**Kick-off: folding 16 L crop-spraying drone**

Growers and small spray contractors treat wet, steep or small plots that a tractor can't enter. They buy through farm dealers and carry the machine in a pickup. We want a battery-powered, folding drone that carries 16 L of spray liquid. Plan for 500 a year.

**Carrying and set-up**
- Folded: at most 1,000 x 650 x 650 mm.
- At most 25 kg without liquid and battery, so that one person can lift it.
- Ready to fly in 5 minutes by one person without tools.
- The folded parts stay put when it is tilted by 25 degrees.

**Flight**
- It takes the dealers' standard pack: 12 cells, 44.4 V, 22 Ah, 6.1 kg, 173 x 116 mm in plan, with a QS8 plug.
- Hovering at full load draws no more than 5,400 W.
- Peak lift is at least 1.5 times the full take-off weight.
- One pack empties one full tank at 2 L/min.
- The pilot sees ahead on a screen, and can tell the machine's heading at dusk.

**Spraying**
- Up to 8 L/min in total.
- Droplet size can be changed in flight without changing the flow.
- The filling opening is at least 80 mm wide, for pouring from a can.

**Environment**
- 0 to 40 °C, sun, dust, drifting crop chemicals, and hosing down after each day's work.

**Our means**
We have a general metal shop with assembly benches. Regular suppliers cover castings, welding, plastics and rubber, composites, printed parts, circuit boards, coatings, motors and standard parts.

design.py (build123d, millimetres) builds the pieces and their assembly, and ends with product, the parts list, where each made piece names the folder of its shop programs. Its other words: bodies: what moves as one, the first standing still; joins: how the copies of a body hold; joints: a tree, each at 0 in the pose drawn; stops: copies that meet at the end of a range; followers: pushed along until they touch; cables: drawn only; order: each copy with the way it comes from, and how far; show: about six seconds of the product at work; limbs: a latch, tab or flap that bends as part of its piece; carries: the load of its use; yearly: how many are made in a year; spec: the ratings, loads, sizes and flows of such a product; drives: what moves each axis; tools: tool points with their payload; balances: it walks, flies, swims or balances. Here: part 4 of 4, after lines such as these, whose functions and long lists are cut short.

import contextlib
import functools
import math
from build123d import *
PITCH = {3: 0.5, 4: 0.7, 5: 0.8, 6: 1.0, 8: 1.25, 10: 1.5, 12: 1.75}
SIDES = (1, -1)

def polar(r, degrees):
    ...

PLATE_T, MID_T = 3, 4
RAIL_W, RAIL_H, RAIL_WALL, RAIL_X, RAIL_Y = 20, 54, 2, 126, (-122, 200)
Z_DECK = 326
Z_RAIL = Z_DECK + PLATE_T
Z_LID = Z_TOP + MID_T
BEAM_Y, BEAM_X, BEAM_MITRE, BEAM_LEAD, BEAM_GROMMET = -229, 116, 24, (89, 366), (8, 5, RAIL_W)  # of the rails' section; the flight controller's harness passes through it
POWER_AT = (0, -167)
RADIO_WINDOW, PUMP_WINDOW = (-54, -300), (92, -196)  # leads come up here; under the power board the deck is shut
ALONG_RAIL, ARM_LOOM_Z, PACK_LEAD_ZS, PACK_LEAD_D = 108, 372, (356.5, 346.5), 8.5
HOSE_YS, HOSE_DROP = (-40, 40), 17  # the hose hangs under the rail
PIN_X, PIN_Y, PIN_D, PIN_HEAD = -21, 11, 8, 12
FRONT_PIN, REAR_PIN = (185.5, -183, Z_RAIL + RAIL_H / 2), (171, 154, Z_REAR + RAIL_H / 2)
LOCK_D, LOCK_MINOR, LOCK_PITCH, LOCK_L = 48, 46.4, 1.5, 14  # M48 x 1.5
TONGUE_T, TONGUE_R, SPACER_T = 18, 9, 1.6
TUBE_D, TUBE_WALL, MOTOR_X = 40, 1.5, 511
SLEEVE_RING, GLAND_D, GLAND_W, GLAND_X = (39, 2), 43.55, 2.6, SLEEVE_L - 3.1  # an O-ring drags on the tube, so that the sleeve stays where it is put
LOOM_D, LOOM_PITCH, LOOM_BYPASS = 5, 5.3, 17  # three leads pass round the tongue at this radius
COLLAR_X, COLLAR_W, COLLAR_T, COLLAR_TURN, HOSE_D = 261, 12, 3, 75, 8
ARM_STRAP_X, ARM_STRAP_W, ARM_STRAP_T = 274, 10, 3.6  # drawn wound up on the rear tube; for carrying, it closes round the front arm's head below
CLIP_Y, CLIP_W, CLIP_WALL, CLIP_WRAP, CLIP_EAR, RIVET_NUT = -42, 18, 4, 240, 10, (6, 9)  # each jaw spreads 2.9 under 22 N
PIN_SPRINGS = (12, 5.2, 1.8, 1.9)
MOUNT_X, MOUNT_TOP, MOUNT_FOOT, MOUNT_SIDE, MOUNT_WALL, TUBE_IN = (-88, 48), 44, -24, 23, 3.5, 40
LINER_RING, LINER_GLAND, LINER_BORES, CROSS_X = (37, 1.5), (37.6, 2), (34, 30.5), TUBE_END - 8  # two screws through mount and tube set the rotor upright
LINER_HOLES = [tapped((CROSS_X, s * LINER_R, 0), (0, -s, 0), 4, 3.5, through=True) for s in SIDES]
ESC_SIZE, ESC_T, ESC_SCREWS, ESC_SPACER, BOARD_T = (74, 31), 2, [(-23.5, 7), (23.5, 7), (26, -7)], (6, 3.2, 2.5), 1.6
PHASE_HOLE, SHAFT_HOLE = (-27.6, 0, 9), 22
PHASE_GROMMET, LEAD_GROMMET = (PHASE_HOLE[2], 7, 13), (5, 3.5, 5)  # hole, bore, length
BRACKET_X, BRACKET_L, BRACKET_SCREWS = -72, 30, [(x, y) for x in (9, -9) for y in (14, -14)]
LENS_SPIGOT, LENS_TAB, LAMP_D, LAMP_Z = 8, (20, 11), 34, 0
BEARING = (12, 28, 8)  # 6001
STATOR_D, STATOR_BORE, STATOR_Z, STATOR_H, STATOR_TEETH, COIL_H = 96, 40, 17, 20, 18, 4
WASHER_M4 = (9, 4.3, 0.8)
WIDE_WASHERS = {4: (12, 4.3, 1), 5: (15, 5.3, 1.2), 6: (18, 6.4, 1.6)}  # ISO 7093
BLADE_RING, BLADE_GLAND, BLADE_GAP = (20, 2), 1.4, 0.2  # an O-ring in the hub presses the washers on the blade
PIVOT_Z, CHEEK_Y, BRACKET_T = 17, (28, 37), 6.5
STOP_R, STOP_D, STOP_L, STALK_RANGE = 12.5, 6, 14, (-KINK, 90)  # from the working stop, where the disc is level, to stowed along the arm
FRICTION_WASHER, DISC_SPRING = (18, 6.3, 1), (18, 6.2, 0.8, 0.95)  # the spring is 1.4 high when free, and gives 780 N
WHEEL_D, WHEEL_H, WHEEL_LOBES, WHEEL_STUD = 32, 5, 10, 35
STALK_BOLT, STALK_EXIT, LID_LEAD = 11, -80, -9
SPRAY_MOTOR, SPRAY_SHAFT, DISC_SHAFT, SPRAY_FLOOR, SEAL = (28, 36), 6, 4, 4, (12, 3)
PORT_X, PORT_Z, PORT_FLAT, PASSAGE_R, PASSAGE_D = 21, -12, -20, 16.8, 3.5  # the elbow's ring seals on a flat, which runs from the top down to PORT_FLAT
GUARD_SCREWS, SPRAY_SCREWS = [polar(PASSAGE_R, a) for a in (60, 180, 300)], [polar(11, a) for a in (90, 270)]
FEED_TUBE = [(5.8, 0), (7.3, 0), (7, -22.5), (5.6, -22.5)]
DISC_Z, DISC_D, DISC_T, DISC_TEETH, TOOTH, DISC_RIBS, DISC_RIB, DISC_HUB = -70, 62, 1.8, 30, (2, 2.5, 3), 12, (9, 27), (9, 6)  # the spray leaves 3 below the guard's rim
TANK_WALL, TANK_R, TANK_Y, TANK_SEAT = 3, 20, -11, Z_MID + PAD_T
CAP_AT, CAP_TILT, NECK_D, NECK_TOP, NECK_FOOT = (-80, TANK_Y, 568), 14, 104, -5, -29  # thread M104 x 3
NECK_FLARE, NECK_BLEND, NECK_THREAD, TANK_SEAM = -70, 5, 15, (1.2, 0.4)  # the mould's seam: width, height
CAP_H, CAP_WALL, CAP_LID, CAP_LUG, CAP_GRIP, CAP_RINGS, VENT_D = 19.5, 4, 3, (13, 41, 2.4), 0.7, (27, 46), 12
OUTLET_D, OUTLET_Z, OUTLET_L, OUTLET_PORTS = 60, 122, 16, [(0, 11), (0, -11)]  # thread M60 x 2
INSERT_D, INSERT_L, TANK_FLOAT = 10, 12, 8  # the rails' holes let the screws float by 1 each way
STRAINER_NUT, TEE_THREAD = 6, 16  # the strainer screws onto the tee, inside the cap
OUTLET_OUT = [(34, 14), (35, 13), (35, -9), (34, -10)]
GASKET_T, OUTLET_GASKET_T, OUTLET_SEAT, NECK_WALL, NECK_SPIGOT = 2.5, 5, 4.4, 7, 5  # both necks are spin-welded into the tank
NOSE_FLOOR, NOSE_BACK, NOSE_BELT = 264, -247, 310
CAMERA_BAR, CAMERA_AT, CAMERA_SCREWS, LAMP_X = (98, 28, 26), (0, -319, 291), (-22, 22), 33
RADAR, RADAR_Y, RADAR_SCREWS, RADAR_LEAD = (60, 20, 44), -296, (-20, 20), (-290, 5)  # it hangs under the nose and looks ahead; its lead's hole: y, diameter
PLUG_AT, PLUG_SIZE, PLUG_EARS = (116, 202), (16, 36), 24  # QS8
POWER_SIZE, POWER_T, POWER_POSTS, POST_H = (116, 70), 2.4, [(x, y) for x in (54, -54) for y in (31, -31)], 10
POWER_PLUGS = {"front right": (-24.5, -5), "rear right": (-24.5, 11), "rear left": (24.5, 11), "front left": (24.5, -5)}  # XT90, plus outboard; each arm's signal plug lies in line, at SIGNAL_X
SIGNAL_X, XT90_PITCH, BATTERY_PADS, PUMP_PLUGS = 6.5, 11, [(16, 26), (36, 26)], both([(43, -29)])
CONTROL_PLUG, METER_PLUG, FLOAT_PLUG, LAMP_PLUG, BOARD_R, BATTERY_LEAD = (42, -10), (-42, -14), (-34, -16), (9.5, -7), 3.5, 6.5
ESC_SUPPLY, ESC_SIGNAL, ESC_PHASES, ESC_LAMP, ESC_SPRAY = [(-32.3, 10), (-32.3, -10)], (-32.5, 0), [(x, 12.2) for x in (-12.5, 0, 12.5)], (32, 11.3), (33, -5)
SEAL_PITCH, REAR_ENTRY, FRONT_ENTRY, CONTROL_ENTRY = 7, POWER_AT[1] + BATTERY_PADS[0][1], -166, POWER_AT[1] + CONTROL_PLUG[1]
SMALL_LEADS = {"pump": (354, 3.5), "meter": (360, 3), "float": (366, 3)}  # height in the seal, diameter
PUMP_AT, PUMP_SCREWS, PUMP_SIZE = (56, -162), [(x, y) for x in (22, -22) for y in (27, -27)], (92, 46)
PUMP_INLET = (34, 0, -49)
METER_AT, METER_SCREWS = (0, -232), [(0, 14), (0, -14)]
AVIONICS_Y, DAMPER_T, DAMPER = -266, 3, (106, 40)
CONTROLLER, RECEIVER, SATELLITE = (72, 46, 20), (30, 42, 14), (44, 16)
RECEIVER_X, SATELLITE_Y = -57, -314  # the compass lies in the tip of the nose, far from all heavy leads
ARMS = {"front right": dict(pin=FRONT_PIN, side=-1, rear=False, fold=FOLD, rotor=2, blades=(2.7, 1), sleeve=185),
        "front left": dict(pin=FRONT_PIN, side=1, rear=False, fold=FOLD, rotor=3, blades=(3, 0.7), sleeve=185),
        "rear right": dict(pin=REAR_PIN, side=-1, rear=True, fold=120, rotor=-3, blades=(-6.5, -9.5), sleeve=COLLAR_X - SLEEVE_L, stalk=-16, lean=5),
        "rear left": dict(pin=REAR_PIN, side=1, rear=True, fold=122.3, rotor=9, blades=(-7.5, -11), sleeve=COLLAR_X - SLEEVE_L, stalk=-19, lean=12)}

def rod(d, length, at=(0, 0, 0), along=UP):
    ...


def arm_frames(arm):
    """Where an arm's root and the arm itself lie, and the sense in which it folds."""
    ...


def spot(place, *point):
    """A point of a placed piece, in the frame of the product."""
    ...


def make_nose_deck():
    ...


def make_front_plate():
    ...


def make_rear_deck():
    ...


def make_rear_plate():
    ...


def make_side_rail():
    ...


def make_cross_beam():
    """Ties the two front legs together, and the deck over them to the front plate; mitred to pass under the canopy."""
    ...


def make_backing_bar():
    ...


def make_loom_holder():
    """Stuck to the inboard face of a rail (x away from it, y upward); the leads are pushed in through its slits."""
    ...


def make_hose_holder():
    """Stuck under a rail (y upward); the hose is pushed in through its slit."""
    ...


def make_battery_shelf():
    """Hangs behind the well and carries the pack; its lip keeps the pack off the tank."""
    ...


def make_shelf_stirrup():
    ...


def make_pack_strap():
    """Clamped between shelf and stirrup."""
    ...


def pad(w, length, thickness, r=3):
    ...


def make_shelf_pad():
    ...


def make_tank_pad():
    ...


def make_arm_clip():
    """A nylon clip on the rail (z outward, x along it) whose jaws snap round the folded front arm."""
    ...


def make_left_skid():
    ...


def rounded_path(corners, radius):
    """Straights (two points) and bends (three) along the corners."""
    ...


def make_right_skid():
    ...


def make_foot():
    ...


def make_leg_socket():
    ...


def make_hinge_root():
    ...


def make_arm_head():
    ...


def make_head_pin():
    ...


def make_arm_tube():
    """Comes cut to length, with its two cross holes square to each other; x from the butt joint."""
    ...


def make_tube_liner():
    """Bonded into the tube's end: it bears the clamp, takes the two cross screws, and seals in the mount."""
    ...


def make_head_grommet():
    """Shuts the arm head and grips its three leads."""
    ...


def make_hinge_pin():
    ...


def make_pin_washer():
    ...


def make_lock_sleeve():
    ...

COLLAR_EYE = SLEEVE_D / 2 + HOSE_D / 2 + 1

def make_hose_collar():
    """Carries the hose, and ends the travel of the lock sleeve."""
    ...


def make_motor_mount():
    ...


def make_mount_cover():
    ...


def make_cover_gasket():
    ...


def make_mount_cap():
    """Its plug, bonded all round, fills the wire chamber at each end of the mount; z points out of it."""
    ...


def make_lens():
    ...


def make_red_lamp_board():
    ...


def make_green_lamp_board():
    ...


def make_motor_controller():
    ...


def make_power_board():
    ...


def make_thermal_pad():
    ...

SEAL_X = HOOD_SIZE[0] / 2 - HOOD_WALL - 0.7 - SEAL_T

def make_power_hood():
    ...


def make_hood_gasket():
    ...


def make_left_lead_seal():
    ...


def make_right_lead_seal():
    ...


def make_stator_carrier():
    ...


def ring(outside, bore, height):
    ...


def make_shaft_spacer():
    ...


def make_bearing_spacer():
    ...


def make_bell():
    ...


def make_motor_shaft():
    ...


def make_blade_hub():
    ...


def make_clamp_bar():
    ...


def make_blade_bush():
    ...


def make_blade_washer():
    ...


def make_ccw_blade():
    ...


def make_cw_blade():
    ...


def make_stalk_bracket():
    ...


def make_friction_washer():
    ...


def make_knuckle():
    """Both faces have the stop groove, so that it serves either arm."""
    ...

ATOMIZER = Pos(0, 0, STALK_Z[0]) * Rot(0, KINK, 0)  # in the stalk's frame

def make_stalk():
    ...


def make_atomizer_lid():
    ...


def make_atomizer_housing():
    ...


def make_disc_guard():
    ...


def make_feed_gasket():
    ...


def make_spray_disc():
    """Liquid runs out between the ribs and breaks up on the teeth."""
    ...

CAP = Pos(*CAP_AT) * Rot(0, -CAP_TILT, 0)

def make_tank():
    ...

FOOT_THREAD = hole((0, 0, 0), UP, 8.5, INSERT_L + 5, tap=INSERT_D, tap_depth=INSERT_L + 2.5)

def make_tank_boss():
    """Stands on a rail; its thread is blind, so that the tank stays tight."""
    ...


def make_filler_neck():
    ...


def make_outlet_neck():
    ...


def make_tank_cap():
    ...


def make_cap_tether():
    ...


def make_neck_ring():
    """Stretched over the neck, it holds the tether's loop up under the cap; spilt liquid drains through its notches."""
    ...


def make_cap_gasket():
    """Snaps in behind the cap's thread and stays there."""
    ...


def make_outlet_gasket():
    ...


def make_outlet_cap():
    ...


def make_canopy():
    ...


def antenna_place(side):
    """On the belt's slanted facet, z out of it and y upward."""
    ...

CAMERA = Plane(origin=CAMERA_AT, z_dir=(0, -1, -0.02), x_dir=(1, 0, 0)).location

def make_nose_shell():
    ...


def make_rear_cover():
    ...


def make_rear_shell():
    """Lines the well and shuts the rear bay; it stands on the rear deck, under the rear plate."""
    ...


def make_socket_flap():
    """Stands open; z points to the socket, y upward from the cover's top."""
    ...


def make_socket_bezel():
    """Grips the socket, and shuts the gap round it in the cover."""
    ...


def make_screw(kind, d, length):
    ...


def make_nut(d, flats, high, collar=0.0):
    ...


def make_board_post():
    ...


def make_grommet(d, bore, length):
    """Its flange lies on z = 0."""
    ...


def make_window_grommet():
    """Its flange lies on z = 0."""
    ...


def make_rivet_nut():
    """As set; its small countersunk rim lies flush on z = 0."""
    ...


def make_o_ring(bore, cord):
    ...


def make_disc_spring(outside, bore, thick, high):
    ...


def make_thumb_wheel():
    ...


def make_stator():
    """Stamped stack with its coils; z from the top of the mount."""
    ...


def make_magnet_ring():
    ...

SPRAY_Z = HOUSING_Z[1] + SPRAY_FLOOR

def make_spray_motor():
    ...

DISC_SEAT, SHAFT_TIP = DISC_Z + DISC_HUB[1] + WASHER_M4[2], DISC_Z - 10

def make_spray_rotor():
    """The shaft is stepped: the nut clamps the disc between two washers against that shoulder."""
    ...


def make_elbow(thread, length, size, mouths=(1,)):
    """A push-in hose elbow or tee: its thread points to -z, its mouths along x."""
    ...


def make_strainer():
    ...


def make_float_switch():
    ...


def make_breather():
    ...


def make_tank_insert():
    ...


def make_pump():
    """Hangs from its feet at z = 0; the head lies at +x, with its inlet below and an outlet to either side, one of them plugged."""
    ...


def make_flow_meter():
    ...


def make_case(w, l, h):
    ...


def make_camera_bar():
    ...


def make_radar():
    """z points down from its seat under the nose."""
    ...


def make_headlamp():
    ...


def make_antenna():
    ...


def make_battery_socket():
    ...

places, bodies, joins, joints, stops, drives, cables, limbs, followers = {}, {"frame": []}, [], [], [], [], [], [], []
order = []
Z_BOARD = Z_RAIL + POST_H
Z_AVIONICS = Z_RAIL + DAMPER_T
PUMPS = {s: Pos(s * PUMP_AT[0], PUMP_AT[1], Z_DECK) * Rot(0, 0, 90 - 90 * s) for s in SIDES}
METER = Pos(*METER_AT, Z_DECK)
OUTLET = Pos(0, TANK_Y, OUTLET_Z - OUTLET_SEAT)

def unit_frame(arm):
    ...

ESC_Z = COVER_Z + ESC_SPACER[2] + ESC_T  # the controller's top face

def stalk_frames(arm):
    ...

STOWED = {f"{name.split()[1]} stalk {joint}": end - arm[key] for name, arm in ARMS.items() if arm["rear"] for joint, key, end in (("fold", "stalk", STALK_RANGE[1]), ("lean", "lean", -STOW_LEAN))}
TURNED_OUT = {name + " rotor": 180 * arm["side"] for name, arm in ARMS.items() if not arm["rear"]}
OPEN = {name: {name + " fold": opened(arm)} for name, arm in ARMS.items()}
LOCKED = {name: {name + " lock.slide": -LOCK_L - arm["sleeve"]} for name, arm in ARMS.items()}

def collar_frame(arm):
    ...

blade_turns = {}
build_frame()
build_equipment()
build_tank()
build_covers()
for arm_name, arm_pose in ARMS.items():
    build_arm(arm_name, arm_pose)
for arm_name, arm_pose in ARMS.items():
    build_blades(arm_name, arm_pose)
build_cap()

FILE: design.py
# ---------------------------------------------------------------- cables and hoses
# Pack rail: 44.4 V from the battery socket, 132 A in full hover and 300 A for 10 s, on two 6 AWG leads that lie side by side, to two posts on the power board. The pack's own management board
#   guards against a short. Pulling its plug cuts every drive; the radio disarms them, and each motor controller stops when its signal does.
#   Four rotors: XT90 plug (45 A, 90 A for seconds), two 10 AWG leads through root, head and tube, and 5.5 mm bullets on the motor controller: 33 A each in hover, 73 A at the peak of 7 N m.
#     The controller reads its shunt and holds 73 A, caps the rotor at 4,000 rpm, backs off when its thermistor passes 100 C, and a comparator cuts its bridge at 100 A. Its four polymer capacitors bear 22 A of ripple; hover makes about 18 A.
#     Three phases go to the stator on 4 mm bullets, with a loop that lets the cover down far enough to pull them.
#   Two pumps: fused plug with their speed signal, 1.4 A each. Two atomizers: 2.2 A each, from a fuse on the rear motor controllers, through bracket and stalk.
# 12 V rail: fused converter on the power board, 2 A: flight controller, receiver, radar, camera and headlamps, flow meter and float switch.
#   Each motor controller makes its own 12 V, 0.6 A, for its gate drivers and position lamp; the arm's signal cable brings rotor and atomizer speed.
# 5 V rail: from the flight controller to the satellite unit, 0.2 A.
# Liquid: strainer, outlet tee, pump, flow meter, hose along the rear arm, anti-drip valve, nozzle passage, trough, feed tube, disc. Air follows it into the tank through the breather.
RED, DARK, HOSE = "red rubber", "black rubber", "clear"


def lead(d, finish, *stretches):
    """A cable round the corners of each stretch (body, frame, corner, corner, ...), bent at a little over three diameters."""
    corners = [(body, spot(frame, *p)) for body, frame, *points in stretches for p in points]
    pieces = rounded_path([p for _, p in corners], 3.15 * d)
    through = []
    for k, piece in enumerate(pieces):
        body = corners[(k + 1) // 2][0]
        way = (piece[-1] - piece[0]).normalized()
        if len(piece) == 3:
            through.append((body, piece[1], way))
        else:
            through += [(body, piece[0], way), (corners[k // 2 + 1][0], piece[1], way)]
    cables.append({"d": d, "finish": finish, "through": [[body, [round(v, 2) for v in p], [round(v, 4) for v in way]] for body, p, way in through]})


WORLD, TEE_Z = Location(), OUTLET_OUT[-1][1] - 13


def to_board(side, entry, z, plug):
    """The last corners of a lead that comes through the seal on that side and drops onto the power board."""
    x, y = POWER_AT[0] + plug[0], POWER_AT[1] + plug[1]
    return "frame", WORLD, (side * (SEAL_X - 3), entry, z), (x, y, z), (x, y, Z_BOARD + POWER_T)

def wire_arm(name, arm):
    """As the arm opens, its three leads give 37 mm back through the root, into the bight before the hood or under the rear deck."""
    root, frame, sense = arm_frames(arm)
    body, s, unit = name + " arm", arm["side"], unit_frame(arm)
    esc = unit * Pos(0, 0, ESC_Z)
    x, y = POWER_PLUGS[name]
    turn = (PIN_X + LOOM_BYPASS * math.tan(math.radians(arm["fold"] / 4)), sense * (PIN_Y - LOOM_BYPASS))
    for k, finish, pad, rise, plug in ((-1, RED, ESC_SUPPLY[0], 17, (x + s * XT90_PITCH / 2, y)), (0, DARK, ESC_SUPPLY[1], 17, (x - s * XT90_PITCH / 2, y)), (1, DARK, ESC_SIGNAL, 25, (s * SIGNAL_X, y))):
        z, seal_z = LOOM_PITCH * k, ARM_LOOM_Z + SEAL_PITCH * k
        inboard = [("frame", root, (-70, -sense * 2, z), (-92, 0, z)), ("frame", WORLD, (s * 84, FRONT_ENTRY, seal_z))]
        if arm["rear"]:
            inboard = [("frame", root, (-62, -sense * 2, z), (-97 - 4.5 * k, 0, z)),
                       ("frame", WORLD, (s * (102 - 3 * k), 113 - 4 * k, ARM_LOOM_Z + z), (s * ALONG_RAIL, 82, ARM_LOOM_Z + z), (s * ALONG_RAIL, -100, ARM_LOOM_Z + z), (s * ALONG_RAIL, REAR_ENTRY, seal_z))]
        lead(LOOM_D, finish, (body, esc, (*pad, 0), (*pad, rise), (-90, pad[1], rise)), (body, frame, (70, turn[1], z), (2 * PIN_X - turn[0], turn[1], z)), ("frame", root, (*turn, z)), *inboard,
             to_board(s, REAR_ENTRY if arm["rear"] else FRONT_ENTRY, seal_z, plug))
    for pad, a, y in zip(ESC_PHASES, (120, 240, 0), (9, -5, 2)):
        hx, hy = PHASE_HOLE[0] + polar(1.87, a)[0], polar(1.87, a)[1]
        lead(3.2, DARK, (body, esc, (*pad, 0), (*pad, 14)), (body, unit, (pad[0] / 2 + 22, y, 28), (hx, hy, 28), (hx, hy, MOUNT_TOP + STATOR_Z)))
    lead(2, DARK, (body, esc, (*ESC_LAMP, 0), (*ESC_LAMP, LAMP_PLUG[1] - ESC_Z)), (body, unit, (MOUNT_X[1] + LAMP_Z - BOARD_T, *LAMP_PLUG)))


def rise_to_board(side, which, plug):
    """The last corners of a thin lead that comes from under the deck."""
    z, k = SMALL_LEADS[which][0], list(SMALL_LEADS).index(which)
    x, y = side * (PUMP_WINDOW[0] + 4.5 * (k - 1)), PUMP_WINDOW[1]
    return ("frame", WORLD, (x, y, Z_DECK - 14 - 2 * k), (x, y, z)), to_board(side, y, z, plug)


def plumb_arm(name, arm):
    body, lean, s, unit = name + " arm", name.split()[1] + " stalk", arm["side"], unit_frame(arm)
    _, stalk, o = stalk_frames(arm)
    head, esc, hose_z = stalk * ATOMIZER, unit * Pos(0, 0, ESC_Z), Z_RAIL - HOSE_DROP
    lead(3.5, DARK, (lean, head, (LID_LEAD, 0, SPRAY_Z + SPRAY_MOTOR[1]), (LID_LEAD, 0, 16)), (lean, stalk, (-1, 0, STALK_EXIT), (-34, 0, STALK_EXIT)),
         (body, unit, (-112, o * 42, 30), (-104, o * 20, 66), (BRACKET_X, 0, 66), (BRACKET_X, 0, 27), (-36, -11, 27), (18, -11, 27)), (body, esc, (*ESC_SPRAY, 18), (*ESC_SPRAY, 0)))
    lead(10, HOSE, ("frame", OUTLET, (s * 20, OUTLET_PORTS[0][1], TEE_Z), (s * 58, OUTLET_PORTS[0][1], TEE_Z)), ("frame", WORLD, (s * 58, -108, 140), (s * 58, -108, 205), (s * 90, PUMP_AT[1], 235)), ("frame", PUMPS[s], (*PUMP_INLET[:2], PUMP_INLET[2] - 12)))
    lead(HOSE_D, HOSE, ("frame", PUMPS[s], (PUMP_INLET[0], -s * 34, -26)), ("frame", WORLD, (s * 90, METER_AT[1], 300)), ("frame", METER, (s * 25, 0, -16)))
    # The hose comes up on the hinge's axis, so that folding only twists it
    lead(HOSE_D, HOSE, ("frame", METER, (s * 25, 0, -32), (s * 62, 0, -32)), ("frame", WORLD, (s * 108, -200, 256), (s * RAIL_X, -66, hose_z), (s * RAIL_X, 75, hose_z), (s * 152, REAR_PIN[1], hose_z)),
         (body, arm_frames(arm)[1], (PIN_X, -o * PIN_Y, -COLLAR_EYE - 3), (60, o * 23, -28)), (body, collar_frame(arm), (COLLAR_EYE, 0, -130), (COLLAR_EYE, 0, 80)), (body, unit, (-112, o * 12, -62)), (lean, stalk, (22, -o * 34, -72), (24, 0, -125)),
         (lean, head, (PORT_X + 11, 0, 22), (PORT_X + 11, 0, PORT_Z + 16)))
    lead(3.5, DARK, ("frame", PUMPS[s], (-20, -s * 21, -26), (-20, -s * 38, -20)), *rise_to_board(s, "pump", PUMP_PLUGS[s < 0]))


def wire_nose():
    for k, finish in enumerate((RED, DARK)):
        x, y, z = PLUG_AT[0], PLUG_AT[1] - 6 + 12 * k, PACK_LEAD_ZS[k]
        lead(PACK_LEAD_D, finish, ("frame", WORLD, (x, y, Z_LID), (x, y, 430), (ALONG_RAIL - 1, y - 14, z), (ALONG_RAIL, 120, z), (ALONG_RAIL, REAR_ENTRY, z), (BATTERY_PADS[k][0], REAR_ENTRY, z)))
    front, z, (x, y) = AVIONICS_Y - RECEIVER[1] / 2, Z_AVIONICS + 8, RADIO_WINDOW
    lead(3.5, DARK, ("frame", CAMERA, (0, 0, 0), (0, 0, -32)), ("frame", WORLD, (x, -289, 296), (x, y - 2, z), (x, front, z)))
    lead(2.5, DARK, ("frame", WORLD, (0, RADAR_LEAD[0], NOSE_FLOOR), (0, RADAR_LEAD[0], 277), (x, RADAR_LEAD[0], 277), (x, y - 3, 300), (x, y - 3, z + 6), (-30, y - 3, z + 6), (-30, AVIONICS_Y - CONTROLLER[1] / 2, z + 6)))
    for s, way in ((1, [(48, -290, 318), (-28, -288, 318), (x + 6, y, 316)]), (-1, [(x - 6, y, 316)])):
        lead(2, DARK, ("frame", antenna_place(s), (0, 0, -9), (0, 0, -15)), ("frame", WORLD, *way, (x + s * 6, y, z), (x + s * 6, front, z)))
    x, beam_z = BEAM_LEAD
    lead(5, DARK, ("frame", WORLD, (CONTROLLER[0] / 2, AVIONICS_Y, z), (54, AVIONICS_Y, z), (x, AVIONICS_Y, beam_z), (x, CONTROL_ENTRY, beam_z)), to_board(1, CONTROL_ENTRY, beam_z, CONTROL_PLUG))
    lead(3.5, DARK, ("frame", WORLD, (RECEIVER_X + RECEIVER[0] / 2, AVIONICS_Y, z), (-CONTROLLER[0] / 2, AVIONICS_Y, z)))
    lead(3.5, DARK, ("frame", WORLD, (SATELLITE[0] / 2, SATELLITE_Y, z), (36, SATELLITE_Y, z), (30, AVIONICS_Y - CONTROLLER[1] / 2, z)))
    lead(3, DARK, ("frame", METER, (0, 9, -20), (0, 22, -20)), ("frame", WORLD, (-60, -208, 310)), *rise_to_board(-1, "meter", METER_PLUG))
    lead(3, DARK, ("frame", OUTLET, (*OUTLET_PORTS[1], -10), (*OUTLET_PORTS[1], -26)), ("frame", WORLD, (-6, -118, 105), (-6, -118, 262), (-6, -204, 272), (-66, -214, 316)), *rise_to_board(-1, "float", FLOAT_PLUG))


for arm_name, arm_pose in ARMS.items():
    wire_arm(arm_name, arm_pose)
    if arm_pose["rear"]:
        plumb_arm(arm_name, arm_pose)
wire_nose()


def copies(name, piece):
    return [place * piece for place in places[name]]


if __name__ == "__main__":
    assembly = Compound(children=[
        *copies("Nose deck", make_nose_deck()),  # Nose deck
        *copies("Rivet nut", make_rivet_nut()),  # Rivet nut
        *copies("Window grommet", make_window_grommet()),  # Window grommet
        *copies("Hinge root", make_hinge_root()),  # Hinge root
        *copies("Button screw M4x10", make_screw("ISO7380", 4, 10)),  # Button screw M4x10
        *copies("Side rail", make_side_rail()),  # Side rail
        *copies("Cross beam", make_cross_beam()),  # Cross beam
        *copies("Beam grommet", make_grommet(*BEAM_GROMMET)),  # Beam grommet
        *copies("Cap screw M4x75", make_screw("ISO4762", 4, 75)),  # Cap screw M4x75
        *copies("Front plate", make_front_plate()),  # Front plate
        *copies("Sunk screw M4x12", make_screw("ISO10642", 4, 12)),  # Sunk screw M4x12
        *copies("Rear deck", make_rear_deck()),  # Rear deck
        *copies("Cap screw M4x70", make_screw("ISO4762", 4, 70)),  # Cap screw M4x70
        *copies("Lock nut M4", make_nut(4, 7, 3.2, 1.8)),  # Lock nut M4
        *copies("Backing bar", make_backing_bar()),  # Backing bar
        *copies("Cap screw M4x65", make_screw("ISO4762", 4, 65)),  # Cap screw M4x65
        *copies("Cap screw M4x10", make_screw("ISO4762", 4, 10)),  # Cap screw M4x10
        *copies("Leg socket", make_leg_socket()),  # Leg socket
        *copies("Button screw M4x16", make_screw("ISO7380", 4, 16)),  # Button screw M4x16
        *copies("Sunk screw M4x16", make_screw("ISO10642", 4, 16)),  # Sunk screw M4x16
        *copies("Left skid", make_left_skid()),  # Left skid
        *copies("Foot", make_foot()),  # Foot
        *copies("Right skid", make_right_skid()),  # Right skid
        *copies("Cap screw M4x35", make_screw("ISO4762", 4, 35)),  # Cap screw M4x35
        *copies("Battery shelf", make_battery_shelf()),  # Battery shelf
        *copies("Shelf pad", make_shelf_pad()),  # Shelf pad
        *copies("Pack strap", make_pack_strap()),  # Pack strap
        *copies("Shelf stirrup", make_shelf_stirrup()),  # Shelf stirrup
        *copies("Rear shell", make_rear_shell()),  # Rear shell
        *copies("Rear plate", make_rear_plate()),  # Rear plate
        *copies("Loom holder", make_loom_holder()),  # Loom holder
        *copies("Arm clip", make_arm_clip()),  # Arm clip
        *copies("Hose holder", make_hose_holder()),  # Hose holder
        *copies("Pump", make_pump()),  # Pump
        *copies("Flow meter", make_flow_meter()),  # Flow meter
        *copies("Button screw M3x5", make_screw("ISO7380", 3, 5)),  # Button screw M3x5
        *copies("Board post", make_board_post()),  # Board post
        *copies("Power board", make_power_board()),  # Power board
        *copies("Hood gasket", make_hood_gasket()),  # Hood gasket
        *copies("Power hood", make_power_hood()),  # Power hood
        *copies("Left lead seal", make_left_lead_seal()),  # Left lead seal
        *copies("Right lead seal", make_right_lead_seal()),  # Right lead seal
        *copies("Damper", pad(*DAMPER, DAMPER_T)),  # Damper
        *copies("Satellite damper", rod(SATELLITE[0] - 4, DAMPER_T)),  # Satellite damper
        *copies("Flight controller", make_case(*CONTROLLER)),  # Flight controller
        *copies("Receiver", make_case(*RECEIVER)),  # Receiver
        *copies("Satellite unit", rod(*SATELLITE)),  # Satellite unit
        *copies("Nose shell", make_nose_shell()),  # Nose shell
        *copies("Camera bar", make_camera_bar()),  # Camera bar
        *copies("Headlamp", make_headlamp()),  # Headlamp
        *copies("Radar", make_radar()),  # Radar
        *copies("Button screw M3x8", make_screw("ISO7380", 3, 8)),  # Button screw M3x8
        *copies("Antenna", make_antenna()),  # Antenna
        *copies("Thin nut M6", make_nut(6, 10, 3.2)),  # Thin nut M6
        *copies("Tapping screw 2.9x9.5", make_screw("TAPPING", 2.9, 9.5)),  # Tapping screw 2.9x9.5
        *copies("Battery socket", make_battery_socket()),  # Battery socket
        *copies("Tank pad", make_tank_pad()),  # Tank pad
        *copies("Tank", make_tank()),  # Tank
        *copies("Tank boss", make_tank_boss()),  # Tank boss
        *copies("Tank insert", make_tank_insert()),  # Tank insert
        *copies("Filler neck", make_filler_neck()),  # Filler neck
        *copies("Outlet neck", make_outlet_neck()),  # Outlet neck
        *copies("Outlet cap", make_outlet_cap()),  # Outlet cap
        *copies("Outlet gasket", make_outlet_gasket()),  # Outlet gasket
        *copies("Strainer", make_strainer()),  # Strainer
        *copies("Float switch", make_float_switch()),  # Float switch
        *copies("Outlet tee", make_elbow(12, TEE_THREAD, 16, SIDES)),  # Outlet tee
        *copies("Cap screw M6x65", make_screw("ISO4762", 6, 65)),  # Cap screw M6x65
        *copies("Rear cover", make_rear_cover()),  # Rear cover
        *copies("Socket flap", make_socket_flap()),  # Socket flap
        *copies("Socket bezel", make_socket_bezel()),  # Socket bezel
        *copies("Canopy", make_canopy()),  # Canopy
        *copies("Arm head", make_arm_head()),  # Arm head
        *copies("Head grommet", make_head_grommet()),  # Head grommet
        *copies("Arm tube", make_arm_tube()),  # Arm tube
        *copies("Head pin", make_head_pin()),  # Head pin
        *copies("Tube liner", make_tube_liner()),  # Tube liner
        *copies("Liner ring", make_o_ring(*LINER_RING)),  # Liner ring
        *copies("Button screw M4x8", make_screw("ISO7380", 4, 8)),  # Button screw M4x8
        *copies("Lock sleeve", make_lock_sleeve()),  # Lock sleeve
        *copies("Sleeve ring", make_o_ring(*SLEEVE_RING)),  # Sleeve ring
        *copies("Motor mount", make_motor_mount()),  # Motor mount
        *copies("Stator carrier", make_stator_carrier()),  # Stator carrier
        *copies("Bearing outer ring", ring(BEARING[1], 17.3, BEARING[2])),  # Bearing outer ring
        *copies("Bearing inner ring", ring(17.1, BEARING[0], BEARING[2])),  # Bearing inner ring
        *copies("Bearing spacer", make_bearing_spacer()),  # Bearing spacer
        *copies("Shaft spacer", make_shaft_spacer()),  # Shaft spacer
        *copies("Stator", make_stator()),  # Stator
        *copies("Bell", make_bell()),  # Bell
        *copies("Motor shaft", make_motor_shaft()),  # Motor shaft
        *copies("Magnet ring", make_magnet_ring()),  # Magnet ring
        *copies("Wide washer M5", ring(*WIDE_WASHERS[5])),  # Wide washer M5
        *copies("Button screw M5x10", make_screw("ISO7380", 5, 10)),  # Button screw M5x10
        *copies("Phase grommet", make_grommet(*PHASE_GROMMET)),  # Phase grommet
        *copies("Mount cover", make_mount_cover()),  # Mount cover
        *copies("Cover gasket", make_cover_gasket()),  # Cover gasket
        *copies("Board spacer", ring(*ESC_SPACER)),  # Board spacer
        *copies("Thermal pad", make_thermal_pad()),  # Thermal pad
        *copies("Motor controller", make_motor_controller()),  # Motor controller
        *copies("Cap screw M3x8", make_screw("ISO4762", 3, 8)),  # Cap screw M3x8
        *copies("Mount cap", make_mount_cap()),  # Mount cap
        *copies("Lens", make_lens()),  # Lens
        *copies("Red lamp board", make_red_lamp_board()),  # Red lamp board
        *copies("Green lamp board", make_green_lamp_board()),  # Green lamp board
        *copies("Blade hub", make_blade_hub()),  # Blade hub
        *copies("Cap screw M4x16", make_screw("ISO4762", 4, 16)),  # Cap screw M4x16
        *copies("Blanking plug", make_grommet(LEAD_GROMMET[0], 0, MOUNT_WALL)),  # Blanking plug
        *copies("Hinge spacer", ring(16, 8.4, SPACER_T)),  # Hinge spacer
        *copies("Hinge pin", make_hinge_pin()),  # Hinge pin
        *copies("Pin washer", make_pin_washer()),  # Pin washer
        *copies("Hinge springs", make_disc_spring(*PIN_SPRINGS)),  # Hinge springs
        *copies("Button screw M5x16", make_screw("ISO7380", 5, 16)),  # Button screw M5x16
        *copies("Hose collar", make_hose_collar()),  # Hose collar
        *copies("Arm strap", ring(TUBE_D + 2 * ARM_STRAP_T, TUBE_D, ARM_STRAP_W)),  # Arm strap
        *copies("Stalk bracket", make_stalk_bracket()),  # Stalk bracket
        *copies("Stop pin", rod(STOP_D, STOP_L)),  # Stop pin
        *copies("Cap screw M3x10", make_screw("ISO4762", 3, 10)),  # Cap screw M3x10
        *copies("Long grommet", make_grommet(*LEAD_GROMMET[:2], BRACKET_T + MOUNT_WALL)),  # Long grommet
        *copies("Friction washer", make_friction_washer()),  # Friction washer
        *copies("Stalk", make_stalk()),  # Stalk
        *copies("Lead grommet", make_grommet(*LEAD_GROMMET)),  # Lead grommet
        *copies("Knuckle", make_knuckle()),  # Knuckle
        *copies("Cap screw M4x40", make_screw("ISO4762", 4, 40)),  # Cap screw M4x40
        *copies("Atomizer housing", make_atomizer_housing()),  # Atomizer housing
        *copies("Shaft seal", ring(SEAL[0] + 0.1, SPRAY_SHAFT, SEAL[1])),  # Shaft seal
        *copies("Spray motor", make_spray_motor()),  # Spray motor
        *copies("Spray rotor", make_spray_rotor()),  # Spray rotor
        *copies("Sunk screw M3x8", make_screw("ISO10642", 3, 8)),  # Sunk screw M3x8
        *copies("Atomizer lid", make_atomizer_lid()),  # Atomizer lid
        *copies("Nozzle elbow", make_elbow(5, 3.5, 12)),  # Nozzle elbow
        *copies("Disc guard", make_disc_guard()),  # Disc guard
        *copies("Feed gasket", make_feed_gasket()),  # Feed gasket
        *copies("Washer M4", ring(*WASHER_M4)),  # Washer M4
        *copies("Wide washer M4", ring(*WIDE_WASHERS[4])),  # Wide washer M4
        *copies("Spray disc", make_spray_disc()),  # Spray disc
        *copies("Wide washer M6", ring(*WIDE_WASHERS[6])),  # Wide washer M6
        *copies("Disc spring", make_disc_spring(*DISC_SPRING)),  # Disc spring
        *copies("Thumb wheel", make_thumb_wheel()),  # Thumb wheel
        *copies("Blade bush", make_blade_bush()),  # Blade bush
        *copies("Blade ring", make_o_ring(*BLADE_RING)),  # Blade ring
        *copies("Blade washer", make_blade_washer()),  # Blade washer
        *copies("CCW blade", make_ccw_blade()),  # CCW blade
        *copies("Clamp bar", make_clamp_bar()),  # Clamp bar
        *copies("Cap screw M6x25", make_screw("ISO4762", 6, 25)),  # Cap screw M6x25
        *copies("CW blade", make_cw_blade()),  # CW blade
        *copies("Neck ring", make_neck_ring()),  # Neck ring
        *copies("Cap tether", make_cap_tether()),  # Cap tether
        *copies("Tank cap", make_tank_cap()),  # Tank cap
        *copies("Cap gasket", make_cap_gasket()),  # Cap gasket
        *copies("Breather", make_breather()),  # Breather
    ])

BLACK, WHITE, YELLOW, AL = "black plastic", "#e4e4ea plastic", "#e3d20e plastic", "aluminium 6061-T6"
ANODISED = "black anodised"


def made(name, material, finish, holes=(), threads=(), **more):
    listed = [*threads, *(thread(h["tap"], h.get("pitch", PITCH[h["tap"]]), h["at"], Vector(h["at"]) + Vector(h["along"]) * h["tap_depth"]) for h in holes if "tap" in h)]
    return name, {"folder": name.lower().replace(" ", "_"), "material": material, "finish": finish, **({"threads": listed} if listed else {}), **more}


def bought(name, what, finish=None, grams=None, material=None, threads=()):
    return name, {k: v for k, v in dict(bought=what, finish=finish, grams=grams, material=material, threads=list(threads)).items() if v}


def thread(d, pitch, start, end, male=False):
    return {"male": male, "d": d, "pitch": pitch, "from": list(start), "to": list(end)}


STANDARDS = {"Cap": "ISO4762", "Button": "ISO7380", "Sunk": "ISO10642", "Tapping": "TAPPING"}
MOTOR, SPRAY, BAR = "frameless outrunner motor 9620, 100 rpm/V, 50 V 3500 W", "brushless motor 2836 with driver, 50 V 110 W", "camera bar with two lamps, 12 V 6 W"
pieces = dict([
    made("Nose deck", AL, ANODISED), made("Front plate", AL, ANODISED),
    made("Rear deck", "aluminium 7075-T6", ANODISED), made("Rear plate", "aluminium 7075-T6", ANODISED),  # they carry the rear arms round the well: 200 MPa at full thrust
    made("Side rail", "aluminium 6063-T6", ANODISED), made("Cross beam", "aluminium 6063-T6", ANODISED), made("Backing bar", AL, ANODISED),
    made("Battery shelf", "aluminium 5052-H32", ANODISED), made("Shelf stirrup", "aluminium 5052-H32", ANODISED), made("Shelf pad", "rubber EPDM", "black rubber"),
    made("Tank pad", "rubber EPDM", "black rubber"), made("Loom holder", "rubber EPDM", "black rubber"), made("Hose holder", "rubber EPDM", "black rubber"), made("Arm clip", "PA6", BLACK),
    made("Power hood", "ASA", BLACK), made("Hood gasket", "foam", "black foam"), made("Left lead seal", "rubber EPDM", "black rubber"), made("Right lead seal", "rubber EPDM", "black rubber"),  # the foam is closed-cell EPDM
    made("Left skid", AL, "black paint"), made("Right skid", AL, "black paint"), made("Foot", "rubber EPDM", "black rubber"), made("Leg socket", "PA6-GF30", BLACK),
    made("Hinge root", AL, ANODISED, threads=[thread(LOCK_D, LOCK_PITCH, (0, 0, 0), (-LOCK_L - 1, 0, 0), True)]), made("Arm head", AL, ANODISED), made("Hinge pin", "stainless steel 420", "stainless steel"), made("Pin washer", "stainless steel 304", "stainless steel"),
    made("Lock sleeve", AL, ANODISED, threads=[thread(LOCK_D, LOCK_PITCH, (0, 0, 0), (LOCK_L, 0, 0))]), made("Head grommet", "rubber EPDM", "black rubber"), made("Hose collar", "rubber EPDM", "black rubber"),
    made("Head pin", "stainless steel 303", "stainless steel"), made("Tube liner", AL, ANODISED, LINER_HOLES),
    made("Motor mount", "aluminium 6063-T6", ANODISED), made("Mount cover", "aluminium 6063-T6", ANODISED), made("Cover gasket", "rubber EPDM", "black rubber"), made("Mount cap", "ASA", BLACK), made("Lens", "PC", "clear"),
    made("Red lamp board", "FR4", "#c8281e plastic"), made("Green lamp board", "FR4", "green plastic"), made("Motor controller", "FR4", "green plastic"), made("Power board", "FR4", BLACK), made("Thermal pad", "silicone", "grey rubber"),
    made("Stator carrier", AL, ANODISED), made("Bearing spacer", AL, "aluminium"), made("Shaft spacer", AL, "aluminium"), made("Bell", AL, ANODISED), made("Motor shaft", "stainless steel 420", "stainless steel"),
    made("Blade hub", AL, ANODISED), made("Clamp bar", AL, ANODISED), made("Blade bush", "stainless steel 303", "stainless steel"), made("Blade washer", "acetal (POM)", BLACK),
    made("CCW blade", "PA6-GF30", "#55585e plastic"), made("CW blade", "PA6-GF30", "#55585e plastic"),
    made("Stalk bracket", "aluminium 6063-T6", ANODISED), made("Knuckle", AL, ANODISED), made("Friction washer", "acetal (POM)", BLACK), made("Stalk", "aluminium 6063-T6", ANODISED), made("Atomizer lid", AL, ANODISED),
    made("Atomizer housing", AL, ANODISED), made("Disc guard", "PP", BLACK), made("Feed gasket", "rubber FKM", "black rubber"), made("Spray disc", "acetal (POM)", "light grey plastic"),
    made("Tank", "HDPE", WHITE), made("Tank boss", "HDPE", WHITE, [FOOT_THREAD]), made("Filler neck", "HDPE", WHITE, threads=[thread(NECK_D, 3, (0, 0, 0), (0, 0, -NECK_THREAD), True)]), made("Outlet neck", "HDPE", WHITE, threads=[thread(OUTLET_D, 2, (0, 0, 0), (0, 0, -OUTLET_L), True)]),
    made("Tank cap", "PP", BLACK, threads=[thread(NECK_D, 3, (0, 0, NECK_TOP), (0, 0, -CAP_H)), thread(VENT_D, 1.5, (0, 0, 1), (0, 0, -5.5))]), made("Cap tether", "rubber EPDM", "black rubber"), made("Neck ring", "rubber EPDM", "black rubber"),
    made("Cap gasket", "rubber FKM", "black rubber"), made("Outlet gasket", "rubber FKM", "black rubber"), made("Outlet cap", "PP", BLACK, threads=[thread(OUTLET_D, 2, (0, 0, OUTLET_OUT[0][1]), (0, 0, OUTLET_SEAT))]),
    made("Canopy", "ASA", YELLOW), made("Nose shell", "ASA", BLACK), made("Rear cover", "ASA", YELLOW), made("Rear shell", "ASA", BLACK), made("Socket flap", "rubber EPDM", "black rubber"), made("Socket bezel", "rubber EPDM", "black rubber"),
    *(bought(name, STANDARDS[name.split()[0]] + " " + name.split()[2], "stainless steel") for name in places if " screw " in name),
    bought("Lock nut M4", "ISO10511 M4", "stainless steel"), bought("Thin nut M6", "ISO4035 M6", "stainless steel"), bought("Washer M4", "ISO7089 M4", "stainless steel"),
    bought("Hinge spacer", "friction washer 16 x 8.4 x 1.6", "brown plastic", material="phenolic laminate"), bought("Hinge springs", "disc spring 12 x 5.2 x 0.6, three nested", "stainless steel", 1.3),
    bought("Thumb wheel", "lobed thumb wheel 32 with stud M6 x 35", BLACK, 13, threads=[thread(6, 1, (0, 0, 0), (0, 0, -WHEEL_STUD), True)]),
    *(bought(f"Wide washer M{m}", f"wide washer M{m} to ISO 7093", "stainless steel", material="stainless steel 304") for m in WIDE_WASHERS),
    bought("Stop pin", "hardened dowel 6 x 14 to ISO 8734", "stainless steel", material="stainless steel 420"), bought("Disc spring", "disc spring 18 x 6.2 x 0.8", "stainless steel", 1.4),
    bought("Sleeve ring", "ORING 39x2"), bought("Blade ring", "ORING 20x2"), bought("Liner ring", "ORING 37x1.5"), bought("Board spacer", "spacer tube 6 x 3.2 x 2.5", "aluminium", material=AL),
    bought("Pack strap", "hook-and-loop battery strap 20 x 900", "black fabric", 16, "fabric"), bought("Arm strap", "hook-and-loop strap 10 x 400, one end self-adhesive", "black fabric", 4, "fabric"), bought("Beam grommet", "cable grommet 5 x 8 x 20", "black rubber", 0.8, "rubber EPDM"),
    bought("Phase grommet", "cable grommet 7 x 9 x 13", "black rubber", 0.5, "silicone"), bought("Lead grommet", "cable grommet 3.5 x 5 x 5", "black rubber", 0.1, "rubber EPDM"),
    bought("Long grommet", "cable grommet 3.5 x 5 x 10", "black rubber", 0.2, "rubber EPDM"), bought("Blanking plug", "blanking plug 5 x 3.5", "black rubber", 0.1, "rubber EPDM"),
    bought("Window grommet", "oval cable grommet 18 x 12 for 3 mm sheet", "black rubber", 0.4, "rubber EPDM"),
    bought("Rivet nut", "blind rivet nut M4 x 9, small rim", "stainless steel", 1.2, "stainless steel 304", [thread(4, 0.7, (0, 0, 0), (0, 0, -RIVET_NUT[1]))]),
    bought("Bearing outer ring", "BEARING 6001"), bought("Bearing inner ring", "BEARING 6001"),
    bought("Board post", "hex spacer M3 x 10, male-female", "brass", 1.8, "brass", [thread(3, 0.5, (0, 0, 0), (0, 0, -PLATE_T), True), thread(3, 0.5, (0, 0, POST_H), (0, 0, 1.5))]),
    bought("Arm tube", "woven carbon tube 40 x 37, cut to length and cross-drilled", "#26272b plastic", 130, "carbon fibre"),
    bought("Stator", MOTOR, "copper", 520), bought("Magnet ring", MOTOR, "#1c1c20 paint", 230),
    bought("Spray motor", SPRAY, "aluminium", 75, threads=[thread(3, 0.5, (x, y, SPRAY_Z), (x, y, SPRAY_Z + 6)) for x, y in SPRAY_SCREWS]),
    bought("Spray rotor", SPRAY, "stainless steel", 28, threads=[thread(4, 0.7, (0, 0, SHAFT_TIP), (0, 0, DISC_Z), True)]), bought("Shaft seal", "shaft seal 6 x 12 x 3 FKM", "black rubber", 0.5, "rubber FKM"),
    bought("Nozzle elbow", "push-in elbow M5 for 8 mm hose, with sealing ring and 0.3 bar anti-drip check", BLACK, 8, threads=[thread(5, 0.8, (0, 0, 0), (0, 0, -3.5), True)]),
    bought("Outlet tee", "swivelling push-in tee M12 x 1.5 for 10 mm hose, with sealing ring", BLACK, 18, threads=[thread(12, 1.5, (0, 0, 0), (0, 0, -TEE_THREAD), True)]),
    bought("Strainer", "screw-on suction strainer M12 x 1.5, 50 mesh", "white plastic", 4, "PP", [thread(12, 1.5, (0, 0, 0), (0, 0, STRAINER_NUT))]), bought("Float switch", "float switch M8 with sealing ring, 12 V 0.5 A", "white plastic", 12, "PP", [thread(8, 1.25, (0, 0, 0), (0, 0, -10), True)]),
    bought("Breather", "tank breather M12 x 1.5", BLACK, 4, "PP", [thread(VENT_D, 1.5, (0, 0, 1), (0, 0, -8), True)]),
    bought("Tank insert", "screw-in threaded insert M6, M10 x 12 outside", "stainless steel", 5, "stainless steel 304", [thread(6, 1, (0, 0, 0), (0, 0, INSERT_L)), thread(INSERT_D, PITCH[INSERT_D], (0, 0, 0), (0, 0, INSERT_L), True)]),
    bought("Pump", "brushless diaphragm pump 50 V 60 W, 5 L/min, push-in ports", BLACK, 390), bought("Flow meter", "two-channel flow meter 12 V, push-in ports", BLACK, 70),
    bought("Damper", "adhesive damping foam 3 mm", "black foam", 3, "foam"), bought("Satellite damper", "adhesive foam disc 40 x 3", "black foam", 1, "foam"),
    bought("Flight controller", "crop-spraying flight controller in a sealed case, 12 V 4 W", "black paint", 90),
    bought("Receiver", "sealed radio receiver 12 V 2 W", BLACK, 35), bought("Satellite unit", "sealed GNSS receiver with compass 5 V", BLACK, 40),
    bought("Camera bar", BAR, BLACK, 85, threads=[thread(3, 0.5, (x, 0, 0), (x, 0, 8)) for x in CAMERA_SCREWS]), bought("Headlamp", BAR, "chrome", 2),
    bought("Radar", "forward obstacle radar in a sealed case, 12 V 3 W", BLACK, 80, threads=[thread(3, 0.5, (x, 0, 0), (x, 0, 8)) for x in RADAR_SCREWS]),
    bought("Antenna", "rod antenna 2.4 GHz with elbow", BLACK, 14, threads=[thread(6, 1, (0, 0, 0), (0, 0, -9), True)]), bought("Battery socket", "anti-spark panel socket QS8 with 8 mm contacts, 70 V 150 A, 300 A for 10 s", "#e08a1e plastic", 40),
])


def screwed(name):
    return {**LOCKED[name], name + " lock.turn": -720}


stalk_down = {f"{name.split()[1]} stalk {joint}": end - arm[key] for name, arm in ARMS.items() if arm["rear"] for joint, key, end in (("fold", "stalk", STALK_RANGE[0]), ("lean", "lean", 0))}
# The tank drains to the tee; each atomizer leads its hose down onto the disc
flows = [{"of": "water", "bar": 0.05, "in": list(spot(CAP, 0, 0, NECK_FOOT)), "out": list(spot(OUTLET, 18, OUTLET_PORTS[0][1], TEE_Z)), "bore": 4},
         *({"of": "water", "bar": 2, "in": list(spot(head, PORT_X + 11, 0, PORT_Z + 14)), "out": list(spot(head, -(SPRAY_SHAFT / 2 + FEED_TUBE[3][0]) / 2, 0, DISC_SEAT + 3)), "bore": 2}
           for head in (stalk_frames(arm)[1] * ATOMIZER for arm in ARMS.values() if arm["rear"]))]
product = {
    "name": "Cross-folding 16 L crop-spraying quadcopter", "yearly": 500, "balances": True,
    "pieces": pieces, "bodies": bodies, "joins": joins, "joints": joints, "stops": stops, "limbs": limbs, "followers": followers, "drives": drives, "cables": cables, "order": order,
    "tools": [{"on": "Tank-1", "at": [0, TANK_Y, 350], "payload_kg": 16}],
    "carries": [{"on": ["Tank-1"], "newtons": 160}, {"on": ["Battery shelf-1"], "newtons": 60}],
    "show": [{"move": {**TURNED_OUT, **{k: v for k, v in STOWED.items() if "lean" in k}}, "seconds": 0.6}, {"move": STOWED, "seconds": 0.6}, {"move": OPEN["front left"], "seconds": 0.7}, {"move": screwed("front left"), "seconds": 0.4},
             {"move": {**OPEN["rear left"], **OPEN["front right"]}, "seconds": 0.7}, {"move": {**screwed("rear left"), **screwed("front right")}, "seconds": 0.4},
             {"move": OPEN["rear right"], "seconds": 0.7}, {"move": {**screwed("rear right"), **stalk_down, **blade_turns}, "seconds": 0.8},
             {"move": {**{name + " rotor": -arm_frames(arm)[2] * 1440 for name, arm in ARMS.items()}, "left disc": 2880, "right disc": 2880}, "seconds": 2, "steady": True}],
    "spec": {"grams": 16000, "volts": 44.4, "watts": 5400, "flows": flows},
}
